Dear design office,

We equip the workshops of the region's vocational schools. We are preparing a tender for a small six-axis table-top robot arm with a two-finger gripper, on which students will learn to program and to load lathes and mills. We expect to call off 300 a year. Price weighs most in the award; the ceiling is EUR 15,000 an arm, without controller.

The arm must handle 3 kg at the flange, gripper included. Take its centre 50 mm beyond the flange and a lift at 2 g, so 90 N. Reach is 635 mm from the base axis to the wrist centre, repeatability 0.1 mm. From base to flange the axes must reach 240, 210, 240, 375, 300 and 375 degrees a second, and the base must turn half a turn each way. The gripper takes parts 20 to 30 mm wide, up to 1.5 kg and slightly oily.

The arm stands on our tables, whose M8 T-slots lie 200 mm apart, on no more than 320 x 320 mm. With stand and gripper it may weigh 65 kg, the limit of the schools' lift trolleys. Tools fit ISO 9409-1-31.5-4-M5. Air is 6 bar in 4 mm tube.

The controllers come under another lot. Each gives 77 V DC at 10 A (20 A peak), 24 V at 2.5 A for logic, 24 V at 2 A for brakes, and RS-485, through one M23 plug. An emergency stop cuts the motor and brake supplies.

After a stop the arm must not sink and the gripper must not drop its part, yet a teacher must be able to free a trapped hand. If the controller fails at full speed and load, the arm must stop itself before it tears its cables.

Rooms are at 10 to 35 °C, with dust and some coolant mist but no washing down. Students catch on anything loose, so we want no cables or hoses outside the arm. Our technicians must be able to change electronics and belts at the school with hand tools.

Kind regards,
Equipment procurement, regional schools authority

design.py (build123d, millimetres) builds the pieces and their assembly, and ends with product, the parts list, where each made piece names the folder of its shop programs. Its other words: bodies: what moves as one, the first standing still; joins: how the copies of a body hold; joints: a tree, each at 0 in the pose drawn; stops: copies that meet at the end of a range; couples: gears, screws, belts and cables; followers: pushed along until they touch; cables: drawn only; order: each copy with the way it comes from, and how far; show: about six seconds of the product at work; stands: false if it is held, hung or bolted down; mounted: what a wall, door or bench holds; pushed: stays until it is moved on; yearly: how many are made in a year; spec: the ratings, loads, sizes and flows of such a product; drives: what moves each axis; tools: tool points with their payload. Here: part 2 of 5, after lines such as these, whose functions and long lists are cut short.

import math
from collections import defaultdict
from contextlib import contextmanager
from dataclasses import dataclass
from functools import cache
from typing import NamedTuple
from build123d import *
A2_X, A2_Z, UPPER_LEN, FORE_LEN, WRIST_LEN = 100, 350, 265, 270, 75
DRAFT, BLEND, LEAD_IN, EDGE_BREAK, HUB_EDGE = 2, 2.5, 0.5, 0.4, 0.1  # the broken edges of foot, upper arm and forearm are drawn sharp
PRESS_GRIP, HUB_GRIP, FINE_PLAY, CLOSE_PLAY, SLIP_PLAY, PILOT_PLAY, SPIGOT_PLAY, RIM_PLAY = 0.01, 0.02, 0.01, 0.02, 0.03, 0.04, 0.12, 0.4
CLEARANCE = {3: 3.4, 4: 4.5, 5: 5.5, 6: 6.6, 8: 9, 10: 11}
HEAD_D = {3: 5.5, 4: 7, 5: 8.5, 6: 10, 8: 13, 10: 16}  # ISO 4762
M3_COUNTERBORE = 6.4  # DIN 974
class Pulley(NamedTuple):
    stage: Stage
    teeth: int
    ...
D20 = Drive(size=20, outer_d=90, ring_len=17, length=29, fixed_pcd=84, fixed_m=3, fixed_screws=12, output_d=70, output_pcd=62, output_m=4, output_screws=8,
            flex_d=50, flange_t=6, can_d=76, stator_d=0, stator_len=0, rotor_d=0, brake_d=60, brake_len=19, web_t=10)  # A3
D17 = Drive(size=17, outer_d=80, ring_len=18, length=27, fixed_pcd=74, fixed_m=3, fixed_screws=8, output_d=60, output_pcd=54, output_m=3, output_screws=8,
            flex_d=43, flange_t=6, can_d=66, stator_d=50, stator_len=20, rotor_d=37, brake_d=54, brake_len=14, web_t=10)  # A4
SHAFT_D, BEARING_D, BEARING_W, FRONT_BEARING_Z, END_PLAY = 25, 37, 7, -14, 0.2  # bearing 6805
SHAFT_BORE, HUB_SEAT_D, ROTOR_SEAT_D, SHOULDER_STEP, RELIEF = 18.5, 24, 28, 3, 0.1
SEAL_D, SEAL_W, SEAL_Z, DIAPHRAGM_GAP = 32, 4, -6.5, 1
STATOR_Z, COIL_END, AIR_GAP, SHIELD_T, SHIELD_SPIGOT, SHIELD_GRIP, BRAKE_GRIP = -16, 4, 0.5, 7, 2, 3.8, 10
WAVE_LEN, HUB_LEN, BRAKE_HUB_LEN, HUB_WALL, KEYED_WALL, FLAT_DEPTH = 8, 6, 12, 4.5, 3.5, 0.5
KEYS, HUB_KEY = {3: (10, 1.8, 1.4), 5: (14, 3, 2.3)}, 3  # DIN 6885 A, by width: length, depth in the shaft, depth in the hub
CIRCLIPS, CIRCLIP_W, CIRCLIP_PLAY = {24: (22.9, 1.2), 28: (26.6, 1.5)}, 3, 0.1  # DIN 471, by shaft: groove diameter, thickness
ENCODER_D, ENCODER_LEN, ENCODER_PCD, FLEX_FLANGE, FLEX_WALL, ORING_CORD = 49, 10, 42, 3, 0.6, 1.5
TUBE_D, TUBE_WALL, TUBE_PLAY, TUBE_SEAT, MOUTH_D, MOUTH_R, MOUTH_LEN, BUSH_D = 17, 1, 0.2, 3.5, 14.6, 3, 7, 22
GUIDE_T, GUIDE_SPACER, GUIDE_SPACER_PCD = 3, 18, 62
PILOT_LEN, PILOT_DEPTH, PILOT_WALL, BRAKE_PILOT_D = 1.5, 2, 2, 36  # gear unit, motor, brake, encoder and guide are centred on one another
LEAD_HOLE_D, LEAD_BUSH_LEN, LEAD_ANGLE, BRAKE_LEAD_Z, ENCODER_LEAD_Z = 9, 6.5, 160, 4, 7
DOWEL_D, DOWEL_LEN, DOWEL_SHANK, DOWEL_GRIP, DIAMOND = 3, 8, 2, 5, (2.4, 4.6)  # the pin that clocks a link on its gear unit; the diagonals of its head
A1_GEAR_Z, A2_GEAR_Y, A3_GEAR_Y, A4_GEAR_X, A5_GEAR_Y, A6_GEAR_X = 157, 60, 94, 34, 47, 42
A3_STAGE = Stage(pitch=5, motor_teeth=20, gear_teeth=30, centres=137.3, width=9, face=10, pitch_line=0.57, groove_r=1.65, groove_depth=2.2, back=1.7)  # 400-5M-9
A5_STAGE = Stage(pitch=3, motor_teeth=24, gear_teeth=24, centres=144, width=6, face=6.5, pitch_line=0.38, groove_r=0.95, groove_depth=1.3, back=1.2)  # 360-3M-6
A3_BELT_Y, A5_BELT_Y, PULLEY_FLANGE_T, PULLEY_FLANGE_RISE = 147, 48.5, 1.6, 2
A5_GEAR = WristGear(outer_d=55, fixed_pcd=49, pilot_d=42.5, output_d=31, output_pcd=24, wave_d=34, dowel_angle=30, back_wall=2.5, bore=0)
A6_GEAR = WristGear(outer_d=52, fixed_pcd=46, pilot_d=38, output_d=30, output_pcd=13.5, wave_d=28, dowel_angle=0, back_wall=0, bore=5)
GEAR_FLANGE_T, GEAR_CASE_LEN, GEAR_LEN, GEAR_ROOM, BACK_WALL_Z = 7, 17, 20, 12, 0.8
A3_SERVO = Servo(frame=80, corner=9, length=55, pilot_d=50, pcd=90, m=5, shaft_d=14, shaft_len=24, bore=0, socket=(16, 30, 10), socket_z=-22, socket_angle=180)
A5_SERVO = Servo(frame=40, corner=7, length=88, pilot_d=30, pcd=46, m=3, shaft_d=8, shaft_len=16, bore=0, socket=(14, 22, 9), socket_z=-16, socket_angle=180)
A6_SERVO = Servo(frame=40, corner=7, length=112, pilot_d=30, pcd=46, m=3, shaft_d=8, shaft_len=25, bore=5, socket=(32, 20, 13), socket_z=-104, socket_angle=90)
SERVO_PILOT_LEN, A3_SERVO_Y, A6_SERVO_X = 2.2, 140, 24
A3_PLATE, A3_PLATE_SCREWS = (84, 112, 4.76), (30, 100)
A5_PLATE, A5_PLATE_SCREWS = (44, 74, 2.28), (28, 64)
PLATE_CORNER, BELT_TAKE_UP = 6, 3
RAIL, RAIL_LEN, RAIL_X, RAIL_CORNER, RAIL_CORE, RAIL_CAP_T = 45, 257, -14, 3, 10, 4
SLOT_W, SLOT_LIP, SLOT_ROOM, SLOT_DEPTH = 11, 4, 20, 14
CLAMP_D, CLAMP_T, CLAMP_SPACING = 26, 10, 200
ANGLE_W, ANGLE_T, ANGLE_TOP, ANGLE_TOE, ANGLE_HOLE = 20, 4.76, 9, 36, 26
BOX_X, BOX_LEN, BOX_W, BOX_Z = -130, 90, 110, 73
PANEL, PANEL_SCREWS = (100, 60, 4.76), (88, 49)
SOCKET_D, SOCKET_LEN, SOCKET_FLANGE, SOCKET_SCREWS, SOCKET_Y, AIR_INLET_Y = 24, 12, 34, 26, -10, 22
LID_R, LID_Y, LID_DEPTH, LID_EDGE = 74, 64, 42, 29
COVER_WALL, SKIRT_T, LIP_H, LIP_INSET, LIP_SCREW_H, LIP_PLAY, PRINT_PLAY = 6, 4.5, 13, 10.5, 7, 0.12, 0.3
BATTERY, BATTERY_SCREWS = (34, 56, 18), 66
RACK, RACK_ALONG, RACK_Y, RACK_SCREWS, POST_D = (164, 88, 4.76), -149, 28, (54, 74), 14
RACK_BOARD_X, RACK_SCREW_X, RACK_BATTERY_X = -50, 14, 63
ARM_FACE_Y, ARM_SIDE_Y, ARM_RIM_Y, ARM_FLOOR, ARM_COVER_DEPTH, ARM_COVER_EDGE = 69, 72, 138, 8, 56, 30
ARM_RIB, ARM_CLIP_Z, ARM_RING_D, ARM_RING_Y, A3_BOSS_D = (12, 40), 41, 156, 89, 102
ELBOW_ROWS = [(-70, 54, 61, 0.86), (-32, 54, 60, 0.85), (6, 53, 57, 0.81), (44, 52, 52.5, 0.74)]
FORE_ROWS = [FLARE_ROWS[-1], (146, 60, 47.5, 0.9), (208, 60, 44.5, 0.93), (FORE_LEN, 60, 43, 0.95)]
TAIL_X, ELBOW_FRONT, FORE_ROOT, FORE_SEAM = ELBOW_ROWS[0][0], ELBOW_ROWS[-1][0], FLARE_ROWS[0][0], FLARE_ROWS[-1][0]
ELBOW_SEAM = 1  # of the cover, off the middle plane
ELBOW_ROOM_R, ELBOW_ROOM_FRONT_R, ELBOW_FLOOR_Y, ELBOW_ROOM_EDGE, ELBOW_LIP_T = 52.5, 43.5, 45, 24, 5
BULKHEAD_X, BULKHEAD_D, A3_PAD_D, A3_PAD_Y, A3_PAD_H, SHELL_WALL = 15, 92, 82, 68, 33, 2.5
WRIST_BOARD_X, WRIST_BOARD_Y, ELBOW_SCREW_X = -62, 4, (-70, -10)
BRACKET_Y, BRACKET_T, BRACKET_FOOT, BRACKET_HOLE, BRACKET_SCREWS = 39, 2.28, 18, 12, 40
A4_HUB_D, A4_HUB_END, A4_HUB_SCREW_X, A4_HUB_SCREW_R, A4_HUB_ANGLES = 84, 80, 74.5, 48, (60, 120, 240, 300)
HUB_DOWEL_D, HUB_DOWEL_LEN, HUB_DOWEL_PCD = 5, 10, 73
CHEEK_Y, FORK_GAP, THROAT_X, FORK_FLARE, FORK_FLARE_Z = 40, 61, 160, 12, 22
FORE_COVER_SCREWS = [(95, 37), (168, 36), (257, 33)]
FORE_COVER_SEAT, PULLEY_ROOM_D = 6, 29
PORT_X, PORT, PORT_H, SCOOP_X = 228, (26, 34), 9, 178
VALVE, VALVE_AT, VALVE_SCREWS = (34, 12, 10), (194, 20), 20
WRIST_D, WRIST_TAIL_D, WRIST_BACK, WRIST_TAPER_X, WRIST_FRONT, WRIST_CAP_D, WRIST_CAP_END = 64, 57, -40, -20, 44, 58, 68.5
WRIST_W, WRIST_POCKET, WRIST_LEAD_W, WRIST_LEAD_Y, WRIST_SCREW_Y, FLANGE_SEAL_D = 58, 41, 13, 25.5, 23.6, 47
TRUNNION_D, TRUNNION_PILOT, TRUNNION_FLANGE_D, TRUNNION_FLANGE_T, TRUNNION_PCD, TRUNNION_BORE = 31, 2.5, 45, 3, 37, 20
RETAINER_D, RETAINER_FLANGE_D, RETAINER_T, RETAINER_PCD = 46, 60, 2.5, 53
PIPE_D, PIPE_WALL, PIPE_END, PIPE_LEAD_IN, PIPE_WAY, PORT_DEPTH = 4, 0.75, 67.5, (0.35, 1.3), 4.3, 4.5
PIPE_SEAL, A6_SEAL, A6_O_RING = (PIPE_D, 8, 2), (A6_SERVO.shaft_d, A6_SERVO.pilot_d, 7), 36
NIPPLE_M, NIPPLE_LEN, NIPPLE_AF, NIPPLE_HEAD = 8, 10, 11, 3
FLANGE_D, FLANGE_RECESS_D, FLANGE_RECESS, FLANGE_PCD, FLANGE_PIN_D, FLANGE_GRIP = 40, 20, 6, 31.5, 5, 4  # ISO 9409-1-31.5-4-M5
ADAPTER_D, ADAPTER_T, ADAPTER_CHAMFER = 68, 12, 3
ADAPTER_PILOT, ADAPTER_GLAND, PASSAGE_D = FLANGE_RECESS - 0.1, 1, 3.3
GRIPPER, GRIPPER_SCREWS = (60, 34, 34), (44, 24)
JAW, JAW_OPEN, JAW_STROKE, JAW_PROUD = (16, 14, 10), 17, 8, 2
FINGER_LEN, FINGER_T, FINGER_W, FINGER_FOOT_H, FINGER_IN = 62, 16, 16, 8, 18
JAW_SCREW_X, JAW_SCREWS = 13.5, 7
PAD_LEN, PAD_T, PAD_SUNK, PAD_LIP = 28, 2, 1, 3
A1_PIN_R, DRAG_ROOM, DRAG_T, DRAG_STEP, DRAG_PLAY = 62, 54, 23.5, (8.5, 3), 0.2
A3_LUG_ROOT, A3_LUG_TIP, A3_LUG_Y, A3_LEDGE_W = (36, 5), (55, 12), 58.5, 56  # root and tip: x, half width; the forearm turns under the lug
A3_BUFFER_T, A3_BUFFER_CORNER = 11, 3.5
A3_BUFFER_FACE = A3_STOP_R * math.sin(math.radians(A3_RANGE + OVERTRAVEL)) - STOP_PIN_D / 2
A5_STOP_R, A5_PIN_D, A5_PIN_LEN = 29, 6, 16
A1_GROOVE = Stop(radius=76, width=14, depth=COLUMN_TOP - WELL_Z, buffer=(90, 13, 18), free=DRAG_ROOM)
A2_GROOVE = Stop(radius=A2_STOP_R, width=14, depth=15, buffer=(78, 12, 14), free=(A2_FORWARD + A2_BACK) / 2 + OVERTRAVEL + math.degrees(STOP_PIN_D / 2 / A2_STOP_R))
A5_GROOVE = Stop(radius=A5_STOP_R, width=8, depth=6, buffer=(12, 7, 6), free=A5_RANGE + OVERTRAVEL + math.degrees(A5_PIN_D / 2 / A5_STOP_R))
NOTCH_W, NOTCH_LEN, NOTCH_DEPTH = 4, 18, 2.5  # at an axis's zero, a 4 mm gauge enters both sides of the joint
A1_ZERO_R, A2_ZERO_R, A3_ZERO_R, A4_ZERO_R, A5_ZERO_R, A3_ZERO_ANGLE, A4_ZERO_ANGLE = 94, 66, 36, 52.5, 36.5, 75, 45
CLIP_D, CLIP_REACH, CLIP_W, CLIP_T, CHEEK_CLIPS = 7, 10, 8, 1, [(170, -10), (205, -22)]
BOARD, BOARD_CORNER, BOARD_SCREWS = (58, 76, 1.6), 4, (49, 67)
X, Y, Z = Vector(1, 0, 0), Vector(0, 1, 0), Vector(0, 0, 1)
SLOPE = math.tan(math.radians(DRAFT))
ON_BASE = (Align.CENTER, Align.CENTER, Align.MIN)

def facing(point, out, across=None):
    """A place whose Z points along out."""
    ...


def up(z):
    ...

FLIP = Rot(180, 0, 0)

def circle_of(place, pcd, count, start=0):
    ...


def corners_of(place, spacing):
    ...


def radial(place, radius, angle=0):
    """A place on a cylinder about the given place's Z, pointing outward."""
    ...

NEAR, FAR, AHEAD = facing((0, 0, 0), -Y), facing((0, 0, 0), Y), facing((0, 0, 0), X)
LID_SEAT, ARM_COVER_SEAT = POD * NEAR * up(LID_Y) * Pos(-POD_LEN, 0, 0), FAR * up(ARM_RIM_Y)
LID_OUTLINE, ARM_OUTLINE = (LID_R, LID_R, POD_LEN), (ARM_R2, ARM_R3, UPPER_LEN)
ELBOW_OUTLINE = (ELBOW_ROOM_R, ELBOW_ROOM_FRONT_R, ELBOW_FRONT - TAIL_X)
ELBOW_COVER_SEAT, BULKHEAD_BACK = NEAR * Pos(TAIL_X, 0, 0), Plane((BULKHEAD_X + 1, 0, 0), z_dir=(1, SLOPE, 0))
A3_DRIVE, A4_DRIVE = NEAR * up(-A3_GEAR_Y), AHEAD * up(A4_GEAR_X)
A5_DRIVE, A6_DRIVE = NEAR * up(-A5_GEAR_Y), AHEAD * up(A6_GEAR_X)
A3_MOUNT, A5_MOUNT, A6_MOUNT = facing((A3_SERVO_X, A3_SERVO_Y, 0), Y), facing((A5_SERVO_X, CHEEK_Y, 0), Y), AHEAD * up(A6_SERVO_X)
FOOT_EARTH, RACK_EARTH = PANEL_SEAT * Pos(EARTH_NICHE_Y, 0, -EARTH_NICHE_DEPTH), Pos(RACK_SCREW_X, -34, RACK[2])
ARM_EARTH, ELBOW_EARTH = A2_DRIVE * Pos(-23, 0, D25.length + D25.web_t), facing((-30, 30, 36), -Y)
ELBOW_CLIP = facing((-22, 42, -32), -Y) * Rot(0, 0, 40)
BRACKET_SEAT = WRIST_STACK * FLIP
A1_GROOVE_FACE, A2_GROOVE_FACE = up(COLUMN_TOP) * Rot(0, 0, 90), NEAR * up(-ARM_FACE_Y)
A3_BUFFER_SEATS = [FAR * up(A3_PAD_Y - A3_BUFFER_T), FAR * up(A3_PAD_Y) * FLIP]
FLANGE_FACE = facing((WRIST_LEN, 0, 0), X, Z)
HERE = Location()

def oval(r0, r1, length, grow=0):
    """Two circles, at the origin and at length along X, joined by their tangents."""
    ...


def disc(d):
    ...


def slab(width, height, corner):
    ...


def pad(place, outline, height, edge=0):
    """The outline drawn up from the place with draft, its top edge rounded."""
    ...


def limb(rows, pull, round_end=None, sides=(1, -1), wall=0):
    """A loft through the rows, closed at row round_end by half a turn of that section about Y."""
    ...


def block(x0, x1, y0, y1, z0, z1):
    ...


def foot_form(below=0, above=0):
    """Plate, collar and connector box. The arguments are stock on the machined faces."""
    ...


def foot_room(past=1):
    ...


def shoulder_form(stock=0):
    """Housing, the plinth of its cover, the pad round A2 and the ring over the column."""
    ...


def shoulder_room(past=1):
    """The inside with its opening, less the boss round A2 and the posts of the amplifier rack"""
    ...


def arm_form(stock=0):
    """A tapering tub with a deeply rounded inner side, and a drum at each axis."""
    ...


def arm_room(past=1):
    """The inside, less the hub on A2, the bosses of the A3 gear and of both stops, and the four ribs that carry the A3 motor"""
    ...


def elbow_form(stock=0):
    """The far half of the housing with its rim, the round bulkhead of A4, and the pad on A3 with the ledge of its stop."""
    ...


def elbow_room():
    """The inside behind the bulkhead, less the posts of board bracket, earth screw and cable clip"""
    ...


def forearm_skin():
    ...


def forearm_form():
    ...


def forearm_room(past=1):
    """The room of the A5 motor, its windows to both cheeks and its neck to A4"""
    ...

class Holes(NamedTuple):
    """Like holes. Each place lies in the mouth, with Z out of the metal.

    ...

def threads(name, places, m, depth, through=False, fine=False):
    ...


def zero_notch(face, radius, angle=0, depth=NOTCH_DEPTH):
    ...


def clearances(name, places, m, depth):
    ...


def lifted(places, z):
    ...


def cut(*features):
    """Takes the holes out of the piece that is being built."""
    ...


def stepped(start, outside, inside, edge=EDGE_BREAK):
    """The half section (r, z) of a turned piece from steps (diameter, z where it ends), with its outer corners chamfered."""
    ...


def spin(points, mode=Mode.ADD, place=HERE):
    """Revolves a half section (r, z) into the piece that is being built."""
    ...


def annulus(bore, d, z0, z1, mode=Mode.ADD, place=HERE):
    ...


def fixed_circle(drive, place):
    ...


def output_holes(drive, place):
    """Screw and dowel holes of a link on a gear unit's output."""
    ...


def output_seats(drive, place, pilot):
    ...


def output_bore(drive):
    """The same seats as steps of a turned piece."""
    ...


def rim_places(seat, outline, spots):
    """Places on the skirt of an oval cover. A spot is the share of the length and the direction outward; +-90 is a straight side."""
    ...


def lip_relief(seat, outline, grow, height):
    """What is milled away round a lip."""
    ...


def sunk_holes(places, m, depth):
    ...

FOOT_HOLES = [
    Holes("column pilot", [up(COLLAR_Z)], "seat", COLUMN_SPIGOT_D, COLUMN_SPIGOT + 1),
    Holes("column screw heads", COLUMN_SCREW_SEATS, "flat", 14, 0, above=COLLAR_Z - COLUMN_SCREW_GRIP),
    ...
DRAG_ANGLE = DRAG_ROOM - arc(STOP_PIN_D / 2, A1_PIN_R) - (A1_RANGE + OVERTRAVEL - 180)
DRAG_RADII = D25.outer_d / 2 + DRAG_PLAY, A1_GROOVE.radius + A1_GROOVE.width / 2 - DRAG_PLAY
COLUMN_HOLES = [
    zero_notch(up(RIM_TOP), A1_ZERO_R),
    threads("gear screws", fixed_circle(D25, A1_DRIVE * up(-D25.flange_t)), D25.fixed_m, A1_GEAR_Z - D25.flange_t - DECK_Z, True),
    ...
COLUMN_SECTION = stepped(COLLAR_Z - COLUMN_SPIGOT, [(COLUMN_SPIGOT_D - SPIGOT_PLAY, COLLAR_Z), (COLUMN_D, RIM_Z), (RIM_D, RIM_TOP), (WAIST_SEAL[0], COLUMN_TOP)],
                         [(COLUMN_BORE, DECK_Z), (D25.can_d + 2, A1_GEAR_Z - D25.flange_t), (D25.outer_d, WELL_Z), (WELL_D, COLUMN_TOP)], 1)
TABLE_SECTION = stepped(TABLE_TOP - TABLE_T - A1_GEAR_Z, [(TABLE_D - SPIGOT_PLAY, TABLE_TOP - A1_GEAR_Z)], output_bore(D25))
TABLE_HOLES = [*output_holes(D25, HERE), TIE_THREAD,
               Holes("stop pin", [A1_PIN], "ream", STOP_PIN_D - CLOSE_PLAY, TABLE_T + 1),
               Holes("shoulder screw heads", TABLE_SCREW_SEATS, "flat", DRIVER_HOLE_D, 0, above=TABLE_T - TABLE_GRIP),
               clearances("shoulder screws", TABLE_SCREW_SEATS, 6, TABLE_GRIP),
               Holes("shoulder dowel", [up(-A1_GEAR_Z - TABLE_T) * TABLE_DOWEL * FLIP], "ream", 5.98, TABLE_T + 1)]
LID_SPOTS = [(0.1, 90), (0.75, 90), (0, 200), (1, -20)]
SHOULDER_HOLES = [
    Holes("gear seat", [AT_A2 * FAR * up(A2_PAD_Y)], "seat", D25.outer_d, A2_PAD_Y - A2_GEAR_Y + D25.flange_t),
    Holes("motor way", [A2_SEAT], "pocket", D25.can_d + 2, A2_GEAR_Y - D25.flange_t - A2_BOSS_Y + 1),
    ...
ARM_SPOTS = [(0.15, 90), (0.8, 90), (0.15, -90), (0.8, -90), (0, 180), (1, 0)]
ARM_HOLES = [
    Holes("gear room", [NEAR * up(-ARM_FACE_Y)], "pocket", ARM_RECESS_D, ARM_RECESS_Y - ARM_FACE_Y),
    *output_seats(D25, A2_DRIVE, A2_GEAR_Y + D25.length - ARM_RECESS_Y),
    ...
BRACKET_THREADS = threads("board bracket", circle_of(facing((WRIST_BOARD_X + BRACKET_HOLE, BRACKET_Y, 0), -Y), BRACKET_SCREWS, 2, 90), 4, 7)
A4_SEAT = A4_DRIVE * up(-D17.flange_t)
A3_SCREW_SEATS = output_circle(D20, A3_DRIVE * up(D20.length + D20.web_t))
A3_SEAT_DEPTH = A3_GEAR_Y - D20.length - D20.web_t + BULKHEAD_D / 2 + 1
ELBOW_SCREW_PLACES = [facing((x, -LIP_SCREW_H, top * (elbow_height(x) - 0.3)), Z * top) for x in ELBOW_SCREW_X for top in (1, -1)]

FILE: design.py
ELBOW_HOLES = [
    *output_seats(D20, A3_DRIVE, A3_PAD_Y - A3_GEAR_Y + D20.length),
    *output_holes(D20, A3_DRIVE),
    Holes("output screw seats", A3_SCREW_SEATS, "flat", 10.5, 0, above=A3_SEAT_DEPTH),
    Holes("bush seat", [A3_DRIVE * up(D20.length + D20.web_t)], "flat", BUSH_D + 3, 0, above=A3_SEAT_DEPTH),
    zero_notch(FAR * up(A3_PAD_Y), A3_ZERO_R, -A3_ZERO_ANGLE),
    zero_notch(AHEAD * up(ELBOW_FRONT), A4_ZERO_R, A4_ZERO_ANGLE),
    Holes("gear seat", [AHEAD * up(ELBOW_FRONT)], "seat", D17.outer_d, ELBOW_FRONT - A4_GEAR_X + D17.flange_t),
    Holes("motor way", [A4_SEAT], "pocket", D17.can_d + 1, A4_GEAR_X - D17.flange_t - BULKHEAD_X + 2),
    threads("gear screws", fixed_circle(D17, A4_SEAT), D17.fixed_m, 7),
    Holes("bracket seats", BRACKET_THREADS.places, "flat", POST_D + 2, 0, above=2),
    BRACKET_THREADS,
    Holes("earth seat", [ELBOW_EARTH], "flat", POST_D + 3, 0, above=2),
    threads("earth screw", [ELBOW_EARTH], 4, 9.5),
    Holes("clip seat", [ELBOW_CLIP], "flat", POST_D + 2, 0, above=6),
    threads("cable clip", [ELBOW_CLIP], 3, 5),
    threads("cover screws", lifted(ELBOW_SCREW_PLACES, -2), 3, 10, True),
]
BRACKET_CLIP = Pos(BOARD[0] / 2 - 6, -CLIP_REACH, BRACKET_T)
BRACKET_HOLES = [threads("spacers and clip", [*corners_of(up(BRACKET_T), BOARD_SCREWS), BRACKET_CLIP], 3, BRACKET_T, True)]

# Forearm
HUB_DOWELS = circle_of(up(A4_HUB_END - A4_GEAR_X), HUB_DOWEL_PCD, 2, 90)
HUB_SCREW_SEATS = [radial(AHEAD * up(A4_HUB_SCREW_X), A4_HUB_SCREW_R, angle) for angle in A4_HUB_ANGLES]
HUB_SECTION = stepped(D17.length - 4, [(A4_HUB_D - CLOSE_PLAY, A4_HUB_END - A4_GEAR_X)], [*output_bore(D17), (D17.output_d + 2, A4_HUB_END - A4_GEAR_X)])
HUB_HOLES = [*output_holes(D17, HERE), Holes("forearm dowels", HUB_DOWELS, "ream", HUB_DOWEL_D - CLOSE_PLAY, HUB_DOWEL_LEN / 2),
             threads("forearm screws", [radial(up(A4_HUB_SCREW_X - A4_GEAR_X), A4_HUB_D / 2, angle) for angle in A4_HUB_ANGLES], 5, 11.5, True)]


def cheek(side, x, z):
    return facing((x, side * CHEEK_Y, z), Y * side)


def cover_places(side):
    return [cheek(side, x, top * z) for x, z in FORE_COVER_SCREWS for top in (1, -1)]


def pair(place, spacing):
    return circle_of(place, spacing, 2)


CHEEK_T = CHEEK_Y - FORK_GAP / 2
CHEEK_CLIP_PLACES = [cheek(-1, x, z) for x, z in CHEEK_CLIPS]
CHEEK_EARTH, A5_STOP = cheek(-1, 186, -22), cheek(-1, FORE_LEN + A5_STOP_R, 0)
A5_PLATE_THREADS = threads("motor plate", corners_of(A5_MOUNT, A5_PLATE_SCREWS), 3, 9, True)
A5_GEAR_THREADS = threads("gear screws", circle_of(cheek(1, FORE_LEN, 0), A5_GEAR.fixed_pcd, 6), 3, CHEEK_T, True)
RETAINER_THREADS = threads("bearing retainer", circle_of(cheek(-1, FORE_LEN, 0), RETAINER_PCD, 4, 45), 3, CHEEK_T, True)
VALVE_THREADS = threads("valve", pair(cheek(-1, *VALVE_AT), VALVE_SCREWS), 3, CHEEK_T, True)
FOREARM_HOLES = [
    Holes("hub seat", [AHEAD * up(FORE_ROOT) * FLIP], "seat", A4_HUB_D, A4_HUB_END - FORE_ROOT),
    Holes("gear pilot", [cheek(1, FORE_LEN, 0)], "seat", A5_GEAR.pilot_d, CHEEK_T + 1),
    Holes("retainer seat", [cheek(-1, FORE_LEN, 0)], "seat", RETAINER_D, CHEEK_T + 1),
    Holes("hub dowels", [A4_DRIVE * place * FLIP for place in HUB_DOWELS], "ream", HUB_DOWEL_D + CLOSE_PLAY, HUB_DOWEL_LEN / 2 + 0.5),
    Holes("stop pin", [A5_STOP], "ream", A5_PIN_D - CLOSE_PLAY, CHEEK_T + 1),
    Holes("zero gauge", [cheek(-1, FORE_LEN + A5_ZERO_R, 0)], "ream", NOTCH_W, CHEEK_T + 1),
    zero_notch(AHEAD * up(FORE_ROOT) * FLIP, A4_ZERO_R, -A4_ZERO_ANGLE),
    threads("earth screw", [CHEEK_EARTH], 4, CHEEK_T, True),
    A5_PLATE_THREADS, A5_GEAR_THREADS, RETAINER_THREADS, VALVE_THREADS,
    threads("cable clips", CHEEK_CLIP_PLACES, 3, CHEEK_T, True),
    *[threads("cover screws", cover_places(side), 3, CHEEK_T, True) for side in (1, -1)],
    Holes("hub screw seats", HUB_SCREW_SEATS, "flat", 9.5, 0, above=14),
    clearances("hub screws", HUB_SCREW_SEATS, 5, A4_HUB_SCREW_R - A4_HUB_D / 2),
]


def gear_dowel(gear):
    return circle_of(up(GEAR_LEN), gear.output_d - 5, 1, gear.dowel_angle)[0]


# Wrist
WRIST_SECTION = [(WRIST_TAIL_D / 2, WRIST_BACK), (WRIST_D / 2, WRIST_TAPER_X), (WRIST_D / 2, WRIST_FRONT - 8), (WRIST_CAP_D / 2 - EDGE_BREAK, WRIST_FRONT),
                 (A6_GEAR.outer_d / 2 + EDGE_BREAK, WRIST_FRONT), (A6_GEAR.outer_d / 2, WRIST_FRONT - EDGE_BREAK), (A6_GEAR.outer_d / 2, A6_GEAR_X),
                 (A6_SERVO.pilot_d / 2, A6_GEAR_X), (A6_SERVO.pilot_d / 2, A6_SERVO_X + LEAD_IN), (A6_SERVO.pilot_d / 2 + 1, A6_SERVO_X - 1), (A6_SERVO.pilot_d / 2 + 1, WRIST_BACK)]
WRIST_LEAD_WAY = Holes("cable way", [facing((WRIST_BACK, WRIST_LEAD_W / 2 - WRIST_LEAD_Y, 0), -X)], "flat", WRIST_LEAD_W, -WRIST_BACK - 8)
A5_SCREW_SEATS = circle_of(NEAR * up(-WRIST_SCREW_Y), A5_GEAR.output_pcd, 6)
A6_SCREW_SEATS = circle_of(A6_MOUNT * up(12), A6_SERVO.pcd, 4, 45)
A6_GEAR_THREADS = threads("gear screws", circle_of(A6_DRIVE, A6_GEAR.fixed_pcd, 6), 3, 6.5)
WRIST_FLANK = NEAR * up(WRIST_W / 2)
TRUNNION_SCREWS = [Rot(0, 0, angle) * Pos(TRUNNION_PCD / 2, 0, 0) for angle in (30, 150, 210, 330)]
WRIST_HOLES = [
    Holes("output pilot", [FAR * up(WRIST_W / 2)], "seat", A5_GEAR.output_d, WRIST_W / 2 - A5_GEAR_Y + GEAR_LEN),
    clearances("output screws", circle_of(A5_DRIVE * up(GEAR_LEN) * FLIP, A5_GEAR.output_pcd, 6), 3, 7),
    Holes("output dowel", [A5_DRIVE * gear_dowel(A5_GEAR) * FLIP], "ream", DOWEL_SHANK, DOWEL_GRIP),
    Holes("trunnion seat", [WRIST_FLANK], "seat", TRUNNION_D, (WRIST_W - WRIST_POCKET) / 2 + 2),
    threads("trunnion screws", [WRIST_FLANK * place for place in TRUNNION_SCREWS], 3, (WRIST_W - WRIST_POCKET) / 2, True),
    Holes("zero gauge", [WRIST_FLANK * Pos(A5_ZERO_R, 0, 0)], "flat", NOTCH_W, NOTCH_DEPTH),
    Holes("output screw face", [NEAR * up(-WRIST_SCREW_Y)], "pocket", TRUNNION_D - 1, 0, above=5),
    Holes("motor screw seats", A6_SCREW_SEATS, "flat", M3_COUNTERBORE, 0, above=8),
    clearances("motor screws", A6_SCREW_SEATS, 3, 12),
    A6_GEAR_THREADS,
]
BEARING_FACE = CHEEK_Y - WRIST_W / 2  # over the wrist's flank
TRUNNION_LEN = BEARING_FACE + RETAINER_T
TRUNNION_SECTION = stepped(-TRUNNION_PILOT, [(TRUNNION_D - CLOSE_PLAY, 0), (TRUNNION_FLANGE_D, TRUNNION_FLANGE_T), (SHAFT_D + SHOULDER_STEP, BEARING_FACE - BEARING_W - END_PLAY),
                                             (SHAFT_D - CLOSE_PLAY, TRUNNION_LEN)], [(TRUNNION_BORE + 6, 0), (TRUNNION_BORE, TRUNNION_LEN)])
TRUNNION_HOLES = sunk_holes(lifted(TRUNNION_SCREWS, TRUNNION_FLANGE_T), 3, TRUNNION_FLANGE_T)
RETAINER_SECTION = stepped(-BEARING_W, [(RETAINER_D - CLOSE_PLAY, 0), (RETAINER_FLANGE_D, RETAINER_T)], [(BEARING_D - PRESS_GRIP, 0), (BEARING_D - 5, RETAINER_T)])
RETAINER_HOLES = clearances("screws", circle_of(up(RETAINER_T), RETAINER_PCD, 4, 45), 3, RETAINER_T)
CAP_SECTION = stepped(WRIST_FRONT, [(WRIST_CAP_D, WRIST_CAP_END)],
                      [(A6_GEAR.outer_d, WRIST_CAP_END - SEAL_W - 3), (FLANGE_D + 2, WRIST_CAP_END - SEAL_W), (FLANGE_SEAL_D, WRIST_CAP_END)])
CAP_THREADS = threads("set screws", [radial(up(WRIST_FRONT + 3), WRIST_CAP_D / 2, angle) for angle in (90, 210, 330)], 3, 3, True)
CAP_NOTCH = zero_notch(up(WRIST_CAP_END), (FLANGE_SEAL_D + NOTCH_W) / 2 + 1, -90)
FLANGE_T = WRIST_LEN - A6_GEAR_X - GEAR_LEN
FLANGE_SECTION = stepped(-FLANGE_T - 2, [(FLANGE_D - CLOSE_PLAY, 0)], [(A6_GEAR.output_d, -FLANGE_T), (0, -FLANGE_RECESS), (FLANGE_RECESS_D, 0)])
FLANGE_SCREW_SEATS = circle_of(up(FLANGE_GRIP - FLANGE_T), A6_GEAR.output_pcd, 6, 30)
FLANGE_HOLES = [threads("tool screws", circle_of(HERE, FLANGE_PCD, 4, 45), 5, 8), Holes("tool pin", [Pos(FLANGE_PCD / 2, 0, 0)], "ream", FLANGE_PIN_D, 6),
                clearances("output screws", FLANGE_SCREW_SEATS, 3, FLANGE_GRIP), zero_notch(HERE, FLANGE_D / 2 - 1, 180, WRIST_LEN - WRIST_CAP_END),
                Holes("air way", [up(-FLANGE_RECESS)], "drill", PASSAGE_D, FLANGE_T - FLANGE_RECESS),
                Holes("air pipe", [up(-FLANGE_T) * FLIP], "flat", A6_SERVO.bore, FLANGE_T - FLANGE_RECESS - 1),
                Holes("seal gland", [up(-FLANGE_T) * FLIP], "flat", PIPE_SEAL[1], PIPE_SEAL[2] + RELIEF, sink=PIPE_SEAL[1] + 0.6),
                Holes("output dowel", [FLANGE_FACE.inverse() * A6_DRIVE * gear_dowel(A6_GEAR) * FLIP], "ream", DOWEL_SHANK, DOWEL_GRIP)]
PIPE_START = A6_SERVO_X - A6_SERVO.length - NIPPLE_HEAD + PORT_DEPTH
PIPE_OUTLINE = [(PIPE_D / 2, PIPE_START), (PIPE_D / 2, PIPE_END - PIPE_LEAD_IN[1]), (PIPE_D / 2 - PIPE_LEAD_IN[0], PIPE_END)]

# Gripper adapter, along Z from the flange face
ADAPTER_SCREW_SEATS = circle_of(up(ADAPTER_T - 6), FLANGE_PCD, 4, 45)
ADAPTER_HOLES = [
    Holes("flange pin", [Pos(FLANGE_PCD / 2, 0, 0) * FLIP], "ream", FLANGE_PIN_D + CLOSE_PLAY, 5),
    Holes("screw seats", ADAPTER_SCREW_SEATS, "flat", 9.5, 0, above=6),
    clearances("flange screws", ADAPTER_SCREW_SEATS, 5, ADAPTER_T - 6),
    threads("gripper screws", corners_of(up(ADAPTER_T), GRIPPER_SCREWS)[::2], 4, 8.5),
    Holes("O-ring gland", [up(-ADAPTER_PILOT) * FLIP], "flat", PIPE_D + 2 * ORING_CORD, ADAPTER_GLAND),
    Holes("gripper O-ring gland", [up(ADAPTER_T)], "flat", PIPE_D + 2 * ORING_CORD, 0.8 * ORING_CORD),
    Holes("air way", [up(-ADAPTER_PILOT) * FLIP], "drill", PASSAGE_D, ADAPTER_PILOT + ADAPTER_T),
]


def adapter_section():
    """The chamfer at the back lets it pass the fork at the ends of A5."""
    pilot, rim = (FLANGE_RECESS_D - CLOSE_PLAY) / 2, ADAPTER_D / 2
    return [(pilot - LEAD_IN, -ADAPTER_PILOT), (pilot, LEAD_IN - ADAPTER_PILOT), (pilot, 0),
            (rim - ADAPTER_CHAMFER, 0), (rim, ADAPTER_CHAMFER / 2), (rim, ADAPTER_T - EDGE_BREAK), (rim - EDGE_BREAK, ADAPTER_T), (0, ADAPTER_T), (0, -ADAPTER_PILOT)]


def diaphragm_d(drive):
    return drive.output_d - 4


def motor_section(drive):
    """Can and flange. Its spigot centres it in the flexspline's rim; its own rim is free in the link, and its face stands clear of the diaphragm."""
    can = [(drive.stator_d, STATOR_Z - COIL_END), (drive.stator_d - 2, FRONT_BEARING_Z)] if drive.stator_len else [(drive.can_bore, FRONT_BEARING_Z)]
    return stepped(drive.can_end, [(drive.can_d, -drive.flange_t), (drive.outer_d - RIM_PLAY, 0), (diaphragm_d(drive) - FINE_PLAY, PILOT_LEN)],
                   [*can, (BEARING_D + CLOSE_PLAY, FRONT_BEARING_Z + BEARING_W), (SEAL_D, SEAL_Z + SEAL_W), (SHAFT_D + 2, -DIAPHRAGM_GAP),
                    (diaphragm_d(drive) - 2 * PILOT_WALL, PILOT_LEN)])


def shield_circle(drive, z):
    return circle_of(up(z) * FLIP, (drive.can_d + drive.can_bore) / 2 - 0.5, 4, 45)


def brake_circle(drive, z):
    return circle_of(up(z) * FLIP, drive.brake_d - 8, 3, 60)


def encoder_circle(z):
    return circle_of(up(z) * FLIP, ENCODER_PCD, 2, 90)


def guide_circle(drive, z):
    return circle_of(up(z) * FLIP, ENCODER_PCD, 2) if drive.stator_len else circle_of(up(z) * FLIP, GUIDE_SPACER_PCD, 2, 90)


def lead_hole(drive):
    """A stator's lead leaves backward, within the can's diameter, so that it follows the motor through its seat."""
    if drive.stator_len:
        return Rot(0, 0, LEAD_ANGLE) * Pos((drive.stator_d + drive.brake_d) / 4, 0, drive.back) * FLIP
    return radial(up(drive.brake_end + BRAKE_LEAD_Z), drive.can_d / 2, -LEAD_ANGLE)


def motor_holes(drive):
    holes = [clearances("gear screws", fixed_circle(drive, HERE), drive.fixed_m, drive.flange_t), threads("end shield screws", shield_circle(drive, drive.can_end), 3, 7)]
    if not drive.stator_len:
        holes += [threads("brake screws", brake_circle(drive, drive.brake_z), 3, 7), Holes("brake lead", [lead_hole(drive)], "drill", LEAD_HOLE_D, 7)]
    return holes


def shield_section(drive):
    """Behind a motor it has a spigot for the brake."""
    top, spigot = drive.can_end + SHIELD_SPIGOT, [(BRAKE_PILOT_D - PILOT_PLAY, drive.back)] if drive.stator_len else []
    return stepped(drive.back - PILOT_LEN * len(spigot), [*spigot, (drive.can_d, drive.can_end), (drive.can_bore - CLOSE_PLAY, top)],
                   [(BEARING_D - 5, drive.rear_seat_z), (BEARING_D + CLOSE_PLAY, top)])


def shield_screw_seats(drive):
    """They are sunk where the brake would cover them."""
    return shield_circle(drive, drive.can_end - (SHIELD_GRIP if drive.brake_d > drive.can_bore else SHIELD_T))


def shield_holes(drive):
    seats, through = shield_screw_seats(drive), SHIELD_T + SHIELD_SPIGOT
    holes = [Holes("screw seats", seats, "flat", 6, 0, above=SHIELD_T - SHIELD_GRIP)] * (drive.brake_d > drive.can_bore) + [clearances("housing screws", seats, 3, SHIELD_T)]
    if not drive.stator_len:
        return [*holes, threads("guide spacers", guide_circle(drive, drive.back), 3, SHIELD_T - 1.5)]
    return [*holes, threads("brake screws", brake_circle(drive, drive.back), 3, through, True), Holes("motor lead", [lead_hole(drive)], "drill", LEAD_HOLE_D, through)]


def guide_section(drive):
    """It stands still behind the shaft, carries the free end of the cable tube and leads the harness into it. On an encoder, a skirt centres it."""
    neck, bore = (BUSH_D + 4, MOUTH_LEN), [(TUBE_D + TUBE_PLAY, TUBE_SEAT), (MOUTH_D, MOUTH_LEN)]
    if drive.stator_len:
        return stepped(-PILOT_LEN, [(ENCODER_D + 2 * PILOT_WALL, GUIDE_T), neck], [(ENCODER_D + SPIGOT_PLAY, 0), *bore])
    return stepped(0, [(GUIDE_SPACER_PCD + 7, GUIDE_T), neck], bore)


def guide_holes(drive):
    """The heads of the encoder's own screws stand free in it."""
    heads = Holes("encoder screw heads", [FLIP * place for place in encoder_circle(-GUIDE_T)], "drill", 6.2, GUIDE_T)
    return [clearances("screws", [FLIP * place for place in guide_circle(drive, -GUIDE_T)], 3, GUIDE_T)] + [heads] * bool(drive.stator_len)


class Hub(NamedTuple):
    """A keyed seat on a hollow shaft, between a shoulder and a circlip."""

    d: float
    shoulder: float
    end: float

    @property
    def key(self):
        return key_seat(self.d, HUB_KEY, (self.shoulder + self.end) / 2)

    @property
    def circlip(self):
        return up(self.end) * (FLIP if self.end < self.shoulder else HERE)

    @property
    def groove(self):
        d, thick = CIRCLIPS[self.d]
        return d, *sorted((self.end, (self.circlip * up(thick + CIRCLIP_PLAY)).position.Z))


def key_seat(shaft_d, width, z):
    return radial(up(z), shaft_d / 2 - KEYS[width][1])

def shaft_hubs(drive):
    brake, teeth = drive.brake_end + 1, A3_GEAR_Y - A3_BELT_Y
    hubs = {"wave": Hub(HUB_SEAT_D, drive.wave_z - HUB_LEN, drive.wave_z + WAVE_LEN), "brake": Hub(HUB_SEAT_D if drive.stator_len else ROTOR_SEAT_D, brake + BRAKE_HUB_LEN, brake)}
    if not drive.stator_len:
        hubs["pulley"] = Hub(HUB_SEAT_D, teeth + PULLEY_FLANGE_T, teeth - A3_STAGE.face)
    return hubs


def shaft_steps(drive):
    """It steps down from the collar to both ends, so that nothing is pushed over a bearing seat or a seal's track."""
    hubs = shaft_hubs(drive)
    return [(HUB_SEAT_D - SLIP_PLAY, hubs.get("pulley", hubs["brake"]).shoulder), (SHAFT_D - RELIEF, drive.rear_bearing_z), (SHAFT_D + PRESS_GRIP, drive.rear_bearing_z + BEARING_W),
            (ROTOR_SEAT_D - SLIP_PLAY, STATOR_Z - COIL_END), (ROTOR_SEAT_D + SHOULDER_STEP, STATOR_Z), (ROTOR_SEAT_D, FRONT_BEARING_Z), (SHAFT_D + PRESS_GRIP, FRONT_BEARING_Z + BEARING_W),
            (SHAFT_D - RELIEF, hubs["wave"].shoulder), (HUB_SEAT_D + HUB_GRIP, hubs["wave"].end), (HUB_SEAT_D - RELIEF, drive.length + SEAL_W + 0.5)]


def shaft_section(drive, steps, edge=EDGE_BREAK):
    return stepped(drive.guide_z + 1, steps, [(SHAFT_BORE, steps[-1][1])], edge)


def hub_screw(shaft_d, z, wall=HUB_WALL, angle=0):
    return Holes("set screw", [radial(up(z), shaft_d / 2 + wall, angle)], "flat", 3, wall + 1)


def pulley_section(pulley):
    """The teeth run from z = 0 up; flange and hub lie below."""
    tip, face = 2 * pulley.stage.tip_r(pulley.teeth), pulley.stage.face
    steps = [(pulley.shaft_d + 2 * HUB_WALL, -PULLEY_FLANGE_T)] * pulley.hub + [(round(tip) + 2 * PULLEY_FLANGE_RISE, 0), (tip, face)]
    return stepped(-PULLEY_FLANGE_T - HUB_LEN * pulley.hub, steps, [(pulley.shaft_d + SLIP_PLAY, face)], HUB_EDGE if pulley.screw_angle is None else 0.3)


def pulley_screw(pulley, radius):
    return radial(up(-PULLEY_FLANGE_T - HUB_LEN / 2 if pulley.hub else (pulley.stage.face - PULLEY_FLANGE_T) / 2), radius, pulley.screw_angle)


def pulley_thread(pulley):
    radius = pulley.shaft_d / 2 + HUB_WALL if pulley.hub else pulley.stage.tip_r(pulley.teeth)
    return threads("set screw", [pulley_screw(pulley, radius)], 3, radius - pulley.shaft_d / 2, True)


A3_MOTOR_PULLEY = Pulley(A3_STAGE, A3_STAGE.motor_teeth, A3_SERVO.shaft_d, hub=True, key=5, screw_angle=90)
A3_GEAR_PULLEY = Pulley(A3_STAGE, A3_STAGE.gear_teeth, HUB_SEAT_D - SLIP_PLAY, hub=False, key=HUB_KEY, screw_angle=None)
A5_PULLEY = Pulley(A5_STAGE, A5_STAGE.gear_teeth, A5_SERVO.shaft_d, hub=False, key=0, screw_angle=0)
A3_MOTOR_KEY = key_seat(A3_SERVO.shaft_d, A3_MOTOR_PULLEY.key, A3_SERVO.shaft_len - 9)
ARM_CLIP_PLACES = [Rot(0, 0, angle) * Pos(0, ARM_CLIP_Z - CLIP_REACH, A3_PLATE[2]) for angle in (0, 180)]
PANEL_HOLES = [threads("socket screws", corners_of(Pos(SOCKET_Y, 0, PANEL[2]), (SOCKET_SCREWS, SOCKET_SCREWS)), 3, PANEL[2], True)]
RACK_HOLES = [threads("board spacers", corners_of(Pos(RACK_BOARD_X, 0, RACK[2]), BOARD_SCREWS), 3, RACK[2], True),
              threads("battery", circle_of(Pos(RACK_BATTERY_X, 0, RACK[2]), BATTERY_SCREWS, 2, 90), 3, RACK[2], True),
              threads("earth screw", [RACK_EARTH], 4, RACK[2], True)]
A3_PLATE_HOLES = [threads("cable clips", ARM_CLIP_PLACES, 3, A3_PLATE[2], True)]


def slot_outline():
    """The T-slot in one side of the rail, from lip to lip."""
    top, half = RAIL / 2, [(SLOT_W / 2, 0), (SLOT_W / 2, SLOT_LIP), (SLOT_ROOM / 2, SLOT_LIP), (SLOT_ROOM / 2, 2 * SLOT_LIP), (SLOT_ROOM / 2 + 2 * SLOT_LIP - SLOT_DEPTH, SLOT_DEPTH)]
    return [(x, top - depth) for x, depth in half] + [(-x, top - depth) for x, depth in half[::-1]]


# ================================================================ made pieces: stand and pedestal
def make_rail():
    with BuildPart() as part:
        with BuildSketch():
            RectangleRounded(RAIL, RAIL, RAIL_CORNER)
            with PolarLocations(0, 4):
                Polygon(*slot_outline()[::-1], align=None, mode=Mode.SUBTRACT)
            Circle(RAIL_CORE / 2, mode=Mode.SUBTRACT)
        extrude(amount=RAIL_LEN / 2, both=True)
    return part.part


CLAMP_SECTION = stepped(0, [(CLAMP_D, CLAMP_T)], [(CLEARANCE[8], 4), (HEAD_D[8] + 2, CLAMP_T)], 1)


def make_clamp_disc():
    with BuildPart() as part:
        spin(CLAMP_SECTION)
    return part.part


def bent_angle(heel, end, foot, width, t):
    """Adds sheet that lies from heel to end along X, with a foot bent up at the heel, to the piece that is being built."""
    with BuildSketch(Plane.XZ, mode=Mode.PRIVATE) as angle:
        Polygon((heel, 0), (end, 0), (end, t), (heel + t, t), (heel + t, foot), (heel, foot), align=None)
        fillet(angle.vertices().sort_by_distance((heel + t, t))[0], t)
        fillet(angle.vertices().sort_by_distance((heel, 0))[0], 2 * t)
    extrude(angle.sketch, width / 2, both=True)


ANGLE_HOLES = [clearances("rail and table screws", [up(ANGLE_T), facing((ANGLE_T - RAIL / 2, 0, ANGLE_HOLE), X)], 8, ANGLE_T)]


def make_table_angle():
    """The clamp disc presses it on the rail's side; its toe lies on the table and takes one of the table's M8 slot bolts."""
    with BuildPart() as part:
        bent_angle(-RAIL / 2, ANGLE_TOP, ANGLE_TOE, ANGLE_W, ANGLE_T)
        cut(*ANGLE_HOLES)
    return part.part


def make_foot():
    with BuildPart() as part:
        add(foot_form())
        add(foot_room(), mode=Mode.SUBTRACT)
        split(bisect_by=Plane.YZ.offset(BOX_X))
        cut(*FOOT_HOLES)
    return part.part


def make_connector_plate():
    with BuildPart() as part:
        with BuildSketch():
            RectangleRounded(*PANEL[:2], 4)
            with Locations((SOCKET_Y, 0)):
                Circle(SOCKET_D / 2 + 0.25, mode=Mode.SUBTRACT)
            with Locations((AIR_INLET_Y, 0)):
                Circle(6.25, mode=Mode.SUBTRACT)
            with GridLocations(*PANEL_SCREWS, 2, 2):
                Circle(CLEARANCE[4] / 2, mode=Mode.SUBTRACT)
        extrude(amount=PANEL[2])
        cut(*PANEL_HOLES)
    return part.part


def groove_outline(stop):
    with BuildSketch(mode=Mode.PRIVATE) as groove:
        SlotArc(Edge.make_circle(stop.radius, start_angle=-stop.sweep, end_angle=stop.sweep), stop.width)
    return groove.sketch


def stop_groove(face, stop):
    """Takes a stop's groove out of the piece that is being built"""
    extrude(face * groove_outline(stop), stop.depth, dir=-Plane(face).z_dir, mode=Mode.SUBTRACT)


def make_buffer(stop):
    """It lies against the outer wall and the round end of its groove, and bulges inward."""
    length, width, height = stop.buffer
    with BuildPart() as part:
        with BuildSketch(Plane.XZ.rotated((0, 0, stop.free))):
            with Locations((stop.radius + stop.width / 2 - width, 0)):
                Rectangle(width + 1, height, align=Align.MIN)
        revolve(axis=Axis.Z, revolution_arc=math.degrees((length + 1) / stop.radius))
        extrude(groove_outline(stop), height, dir=Z, mode=Mode.INTERSECT)
    return part.part


def a3_buffer_outline():
    with BuildSketch(mode=Mode.PRIVATE) as sketch:
        Polygon(A3_LUG_ROOT, A3_LUG_TIP, (A3_LUG_TIP[0], A3_BUFFER_FACE), (A3_LUG_ROOT[0], A3_BUFFER_FACE), align=None)
        fillet(sketch.vertices().sort_by(Axis.Y)[0], A3_BUFFER_CORNER)
    return sketch.sketch


def make_a3_buffer():
    """The upper arm's pin presses it on the elbow's lug, whose raked flank keeps it in its seat."""
    with BuildPart() as part:
        extrude(a3_buffer_outline(), A3_BUFFER_T)
    return part.part


def make_column():
    with BuildPart() as part:
        spin(COLUMN_SECTION)
        stop_groove(A1_GROOVE_FACE, A1_GROOVE)
        cut(*COLUMN_HOLES)
    return part.part


def make_turntable():
    with BuildPart() as part:
        spin(TABLE_SECTION)
        cut(*TABLE_HOLES)
    return part.part


def make_drag_block():
    """The turntable's pin pushes it round the column's greased well to a buffer, so that A1 passes half a turn each way."""
    with BuildPart() as part:
        with BuildSketch(Plane.XZ.rotated((0, 0, -DRAG_ANGLE / 2))):
            with Locations((DRAG_RADII[0], 0)):
                Rectangle(DRAG_RADII[1] - DRAG_RADII[0], DRAG_T, align=Align.MIN)
            with Locations((DRAG_RADII[1], DRAG_T)):  # the shoulder's ring holds it down by this step
                Rectangle(*DRAG_STEP, align=Align.MAX, mode=Mode.SUBTRACT)
        revolve(axis=Axis.Z, revolution_arc=DRAG_ANGLE)
    return part.part


# ================================================================ made pieces: links and covers
def make_shoulder():
    with BuildPart() as part:
        add(shoulder_form())
        add(shoulder_room(), mode=Mode.SUBTRACT)
        lip_relief(LID_SEAT, LID_OUTLINE, -SKIRT_T - LIP_PLAY, LIP_H + 1)
        cut(*SHOULDER_HOLES)
    return part.part


def cover_form(outline, depth, edge, below=0, wall=0):
    """The dome of an oval cover; with a wall, the room under it."""
    return pad(up(-below), oval(*outline, below * SLOPE - wall), depth + below - wall, edge - wall)


def oval_cover(outline, depth, edge, spots):
    with BuildPart() as part:
        add(cover_form(outline, depth, edge))
        add(cover_form(outline, depth, edge, 1, COVER_WALL), mode=Mode.SUBTRACT)
        extrude(oval(*outline, -SKIRT_T), LIP_H + 1, mode=Mode.SUBTRACT)
        cut(sunk_holes(rim_places(HERE, outline, spots), 4, SKIRT_T))
    return part.part


def make_shoulder_cover():
    return oval_cover(LID_OUTLINE, LID_DEPTH, LID_EDGE, LID_SPOTS)


def make_upper_arm():
    with BuildPart() as part:
        add(arm_form())
        add(arm_room(), mode=Mode.SUBTRACT)
        lip_relief(ARM_COVER_SEAT, ARM_OUTLINE, -SKIRT_T - LIP_PLAY, LIP_H + 1)
        stop_groove(A2_GROOVE_FACE, A2_GROOVE)
        cut(*ARM_HOLES)
    return part.part


def make_arm_cover():
    return oval_cover(ARM_OUTLINE, ARM_COVER_DEPTH, ARM_COVER_EDGE, ARM_SPOTS)


def make_elbow_housing():
    with BuildPart() as part:
        add(elbow_form())
        add(elbow_room(), mode=Mode.SUBTRACT)
        lip_relief(ELBOW_COVER_SEAT * up(ELBOW_SEAM), ELBOW_OUTLINE, ELBOW_LIP_T, LIP_H + 1)
        add(block(ELBOW_FRONT, A3_LUG_TIP[0], A3_LUG_Y, A3_PAD_Y, -A3_LUG_TIP[1], A3_LUG_TIP[1]))  # lug of the A3 stop
        for seat in A3_BUFFER_SEATS:
            extrude(seat * a3_buffer_outline(), A3_BUFFER_T, mode=Mode.SUBTRACT)
        cut(*ELBOW_HOLES)
    return part.part


def make_elbow_cover():
    with BuildPart(mode=Mode.PRIVATE) as room:
        add(limb(ELBOW_ROWS, "Y", 0, (-1,), SHELL_WALL))
        add(block(2 * TAIL_X, ELBOW_FRONT - SHELL_WALL, -100, -LIP_H - 1, -100, 100), mode=Mode.INTERSECT)
    with BuildPart() as part:
        add(limb(ELBOW_ROWS, "Y", 0, (-1,)))
        split(bisect_by=Plane.XZ.offset(ELBOW_SEAM))
        add(room.part, mode=Mode.SUBTRACT)
        extrude(ELBOW_COVER_SEAT * oval(*ELBOW_OUTLINE, ELBOW_LIP_T + PRINT_PLAY), LIP_H + 2, mode=Mode.SUBTRACT)
        extrude(AHEAD * up(BULKHEAD_X) * disc(BULKHEAD_D + 2), ELBOW_FRONT, mode=Mode.SUBTRACT)
        cut(sunk_holes(ELBOW_SCREW_PLACES, 3, 8))
    return part.part


def make_board_bracket():
    with BuildPart() as part:
        bent_angle(WRIST_BOARD_Y - BRACKET_Y, BOARD[0] / 2, BRACKET_FOOT, BOARD[1], BRACKET_T)
        cut(*BRACKET_HOLES, clearances("screws", [BRACKET_SEAT.inverse() * place * FLIP for place in BRACKET_THREADS.places], 4, BRACKET_T))
    return part.part


def make_forearm_hub():
    with BuildPart() as part:
        spin(HUB_SECTION)
        cut(*HUB_HOLES)
    return part.part


def beside_cheek(side, x=FORE_SEAM, y=CHEEK_Y):
    return block(x, 2 * FORE_LEN, *sorted((side * y, side * 100)), -100, 100)


def make_forearm():
    with BuildPart() as part:
        add(forearm_form())
        add([beside_cheek(1), beside_cheek(-1)], mode=Mode.SUBTRACT)
        add(forearm_room(), mode=Mode.SUBTRACT)
        cut(*FOREARM_HOLES)
    return part.part


def cheek_cover(side):
    with BuildPart(mode=Mode.PRIVATE) as room:
        add(limb(FORE_ROWS, "Z", -1, wall=SHELL_WALL))
        add(beside_cheek(side, FORE_SEAM + SHELL_WALL, CHEEK_Y - 1), mode=Mode.INTERSECT)
        for place in cover_places(side):
            extrude(Pos(0, 0, math.copysign(8, place.position.Z)) * place * up(-2) * slab(10, 26, 4.9), 30, mode=Mode.SUBTRACT)
    with BuildPart(mode=Mode.PRIVATE) as part:
        add(forearm_skin())
        add(beside_cheek(side, FORE_SEAM + PRINT_PLAY), mode=Mode.INTERSECT)
        add(room.part, mode=Mode.SUBTRACT)
        seats = lifted(cover_places(side), FORE_COVER_SEAT)
        cut(Holes("screw seats", seats, "flat", 6.4, 0, above=20), clearances("screws", seats, 3, FORE_COVER_SEAT))
    return part.part


PORT_SEAT = cheek(-1, PORT_X, 0) * up(FORE_ROWS[-1][1] - CHEEK_Y + 0.5)


def make_cable_cover():
    with BuildPart(mode=Mode.PRIVATE) as ridge:
        spin([(0, SCOOP_X - 10), (5, SCOOP_X - 10), (11, SCOOP_X + 10), (12, PORT_X), (0, PORT_X)], place=Pos(0, 8 - FORE_ROWS[-1][1], 0) * AHEAD)
        split(bisect_by=Plane.XZ.offset(FORE_ROWS[-1][1] - 1.5))
    with BuildPart() as part:
        add(cheek_cover(-1))
        add(ridge.part)
        extrude(PORT_SEAT * slab(PORT[0] + 2, PORT[1] + 2, PORT[0] / 2), -5)
        extrude(PORT_SEAT * slab(PORT[0] + 1, PORT[1] + 1, PORT[0] / 2), 10, mode=Mode.SUBTRACT)
        cut(Holes("tool socket", [PORT_SEAT], "drill", 12.4, 5))
    return part.part


def make_belt_cover():
    with BuildPart() as part:
        add(cheek_cover(1))
        extrude(A5_MOUNT * disc(PULLEY_ROOM_D), A5_BELT_Y + A5_STAGE.face + PULLEY_FLANGE_T + 1 - CHEEK_Y, mode=Mode.SUBTRACT)
    return part.part


def make_wrist_body():
    with BuildPart() as part:
        spin(WRIST_SECTION, place=AHEAD * Rot(0, 0, 90))
        add(block(-100, 100, -WRIST_W / 2, WRIST_W / 2, -100, 100), mode=Mode.INTERSECT)
        with BuildSketch(Plane.YZ.offset(WRIST_BACK)):  # motor pocket
            RectangleRounded(WRIST_POCKET, WRIST_POCKET, A6_SERVO.corner + 0.5)
        extrude(amount=A6_SERVO_X - WRIST_BACK, mode=Mode.SUBTRACT)
        stop_groove(WRIST_FLANK, A5_GROOVE)
        cut(WRIST_LEAD_WAY, *WRIST_HOLES)
    return part.part


def make_trunnion():
    with BuildPart() as part:
        spin(TRUNNION_SECTION)
        cut(TRUNNION_HOLES)
    return part.part


def make_bearing_retainer():
    with BuildPart() as part:
        spin(RETAINER_SECTION)
        cut(RETAINER_HOLES)
    return part.part


def make_air_pipe():
    """It stands still in the hollow shaft of A6; the seals in wave generator and tool flange run on its ground skin."""
    with BuildPart() as part:
        spin([*PIPE_OUTLINE, (PIPE_D / 2 - PIPE_WALL, PIPE_END), (PIPE_D / 2 - PIPE_WALL, PIPE_START)])
    return part.part


def make_wrist_cap():
    with BuildPart() as part:
        spin(CAP_SECTION)
        cut(CAP_THREADS, CAP_NOTCH)
    return part.part


def make_tool_flange():
    with BuildPart() as part:
        spin(FLANGE_SECTION)
        annulus(A6_GEAR.output_pcd - M3_COUNTERBORE, A6_GEAR.output_pcd + M3_COUNTERBORE, FLANGE_GRIP - FLANGE_T, 0, Mode.SUBTRACT)  # one channel for the screw heads
        cut(*FLANGE_HOLES)
    return part.part


def make_gripper_adapter():
    with BuildPart() as part:
        spin(adapter_section())
        cut(*ADAPTER_HOLES)
    return part.part


FINGER_FOOT_X = JAW_OPEN - JAW[0] / 2
FINGER_HOLES = clearances("jaw screws", circle_of(Pos(JAW_SCREW_X, 0, 0) * FLIP, JAW_SCREWS, 2, 90), 3, FINGER_FOOT_H)
PAD_SEAT = facing((FINGER_IN + PAD_SUNK, 0, FINGER_LEN - PAD_LIP - PAD_LEN / 2), -X, Z)


def make_finger():
    back = FINGER_IN + FINGER_T
    with BuildPart() as part:
        with BuildSketch(Plane.XZ):
            Polygon((FINGER_FOOT_X, 0), (back, 0), (back, FINGER_LEN), (FINGER_IN, FINGER_LEN), (FINGER_IN, FINGER_FOOT_H), (FINGER_FOOT_X, FINGER_FOOT_H), align=None)
        extrude(amount=FINGER_W / 2, both=True)
        with Locations(PAD_SEAT):
            Box(PAD_LEN, FINGER_W, PAD_SUNK, align=ON_BASE, mode=Mode.SUBTRACT)
        cut(FINGER_HOLES)
    return part.part


def make_finger_pad():
    with BuildPart() as part:
        extrude(slab(PAD_LEN - PRINT_PLAY, FINGER_W, 1), PAD_T)
    return part.part


# ================================================================ made pieces of the drives
def make_motor_housing(drive):
    with BuildPart() as part:
        spin(motor_section(drive))
        cut(*motor_holes(drive))
    return part.part


def make_end_shield(drive):
    with BuildPart() as part:
        spin(shield_section(drive))
        cut(*shield_holes(drive))
    return part.part


def key_outline(width):
    with BuildSketch(mode=Mode.PRIVATE) as sketch:
        SlotOverall(KEYS[width][0], width)
    return sketch.sketch


def keyway(bore, width, z0, z1):
    """Takes a hub's keyway out of the piece that is being built."""
    add(block(0, bore / 2 + KEYS[width][2], -width / 2, width / 2, *sorted((z0, z1))), mode=Mode.SUBTRACT)


def make_hollow_shaft(drive):
    with BuildPart() as part:
        spin(shaft_section(drive, shaft_steps(drive)))
        for hub in shaft_hubs(drive).values():
            d, z0, z1 = hub.groove
            annulus(d, hub.d + 1, z0, z1, Mode.SUBTRACT)
            extrude(hub.key * key_outline(HUB_KEY), HUB_KEY, mode=Mode.SUBTRACT)
    return part.part


def bell_mouth():
    """Rounds the edge that the harness bends over."""
    r = MOUTH_D / 2 + MOUTH_R
    with BuildSketch(Plane.XZ, mode=Mode.PRIVATE) as half:
        Rectangle(r, MOUTH_R, align=(Align.MIN, Align.MAX))
        with Locations((r, -MOUTH_R)):
            Circle(MOUTH_R, mode=Mode.SUBTRACT)
    revolve(up(MOUTH_LEN) * half.sketch, Axis.Z, mode=Mode.SUBTRACT)


def make_tube_guide(drive):
    with BuildPart() as part:
        spin(guide_section(drive))
        bell_mouth()
        cut(*guide_holes(drive))
    return part.part


def tube_ends(drive):
    return drive.guide_z - TUBE_SEAT + 1, drive.length + drive.web_t + TUBE_SEAT - 0.5


def make_cable_tube(drive):
    with BuildPart() as part:
        annulus(TUBE_D - 2 * TUBE_WALL, TUBE_D, *tube_ends(drive))
    return part.part


def make_pulley(pulley):
    stage = pulley.stage
    with BuildPart() as part:
        spin(pulley_section(pulley))
        with BuildSketch():
            with PolarLocations(stage.tip_r(pulley.teeth) - stage.groove_depth + 3, pulley.teeth):
                SlotOverall(6, 2 * stage.groove_r)
        extrude(amount=stage.face, mode=Mode.SUBTRACT)
        if pulley.key:
            keyway(pulley.shaft_d, pulley.key, -PULLEY_FLANGE_T - HUB_LEN, stage.face)
        if pulley.screw_angle is not None:
            cut(pulley_thread(pulley))
    return part.part


def make_motor_plate(size, screws, m, servo, holes=()):
    """The motor slides with it in the slots, to tension the belt."""
    with BuildPart() as part:
        with BuildSketch():
            RectangleRounded(*size[:2], PLATE_CORNER)
            Circle(servo.pilot_d / 2 + 0.25, mode=Mode.SUBTRACT)
            with PolarLocations(servo.pcd / 2, 4, 45):
                Circle(CLEARANCE[servo.m] / 2, mode=Mode.SUBTRACT)
            with GridLocations(*screws, 2, 2):
                SlotCenterToCenter(BELT_TAKE_UP, CLEARANCE[m], mode=Mode.SUBTRACT)
        extrude(amount=size[2])
        cut(*holes)
    return part.part

def make_amplifier_rack():
    with BuildPart() as part:
        with BuildSketch():
            RectangleRounded(*RACK[:2], PLATE_CORNER)
            with Locations((RACK_SCREW_X, 0)), GridLocations(*RACK_SCREWS, 2, 2):
                Circle(CLEARANCE[5] / 2, mode=Mode.SUBTRACT)
        extrude(amount=RACK[2])
        cut(*RACK_HOLES)
    return part.part
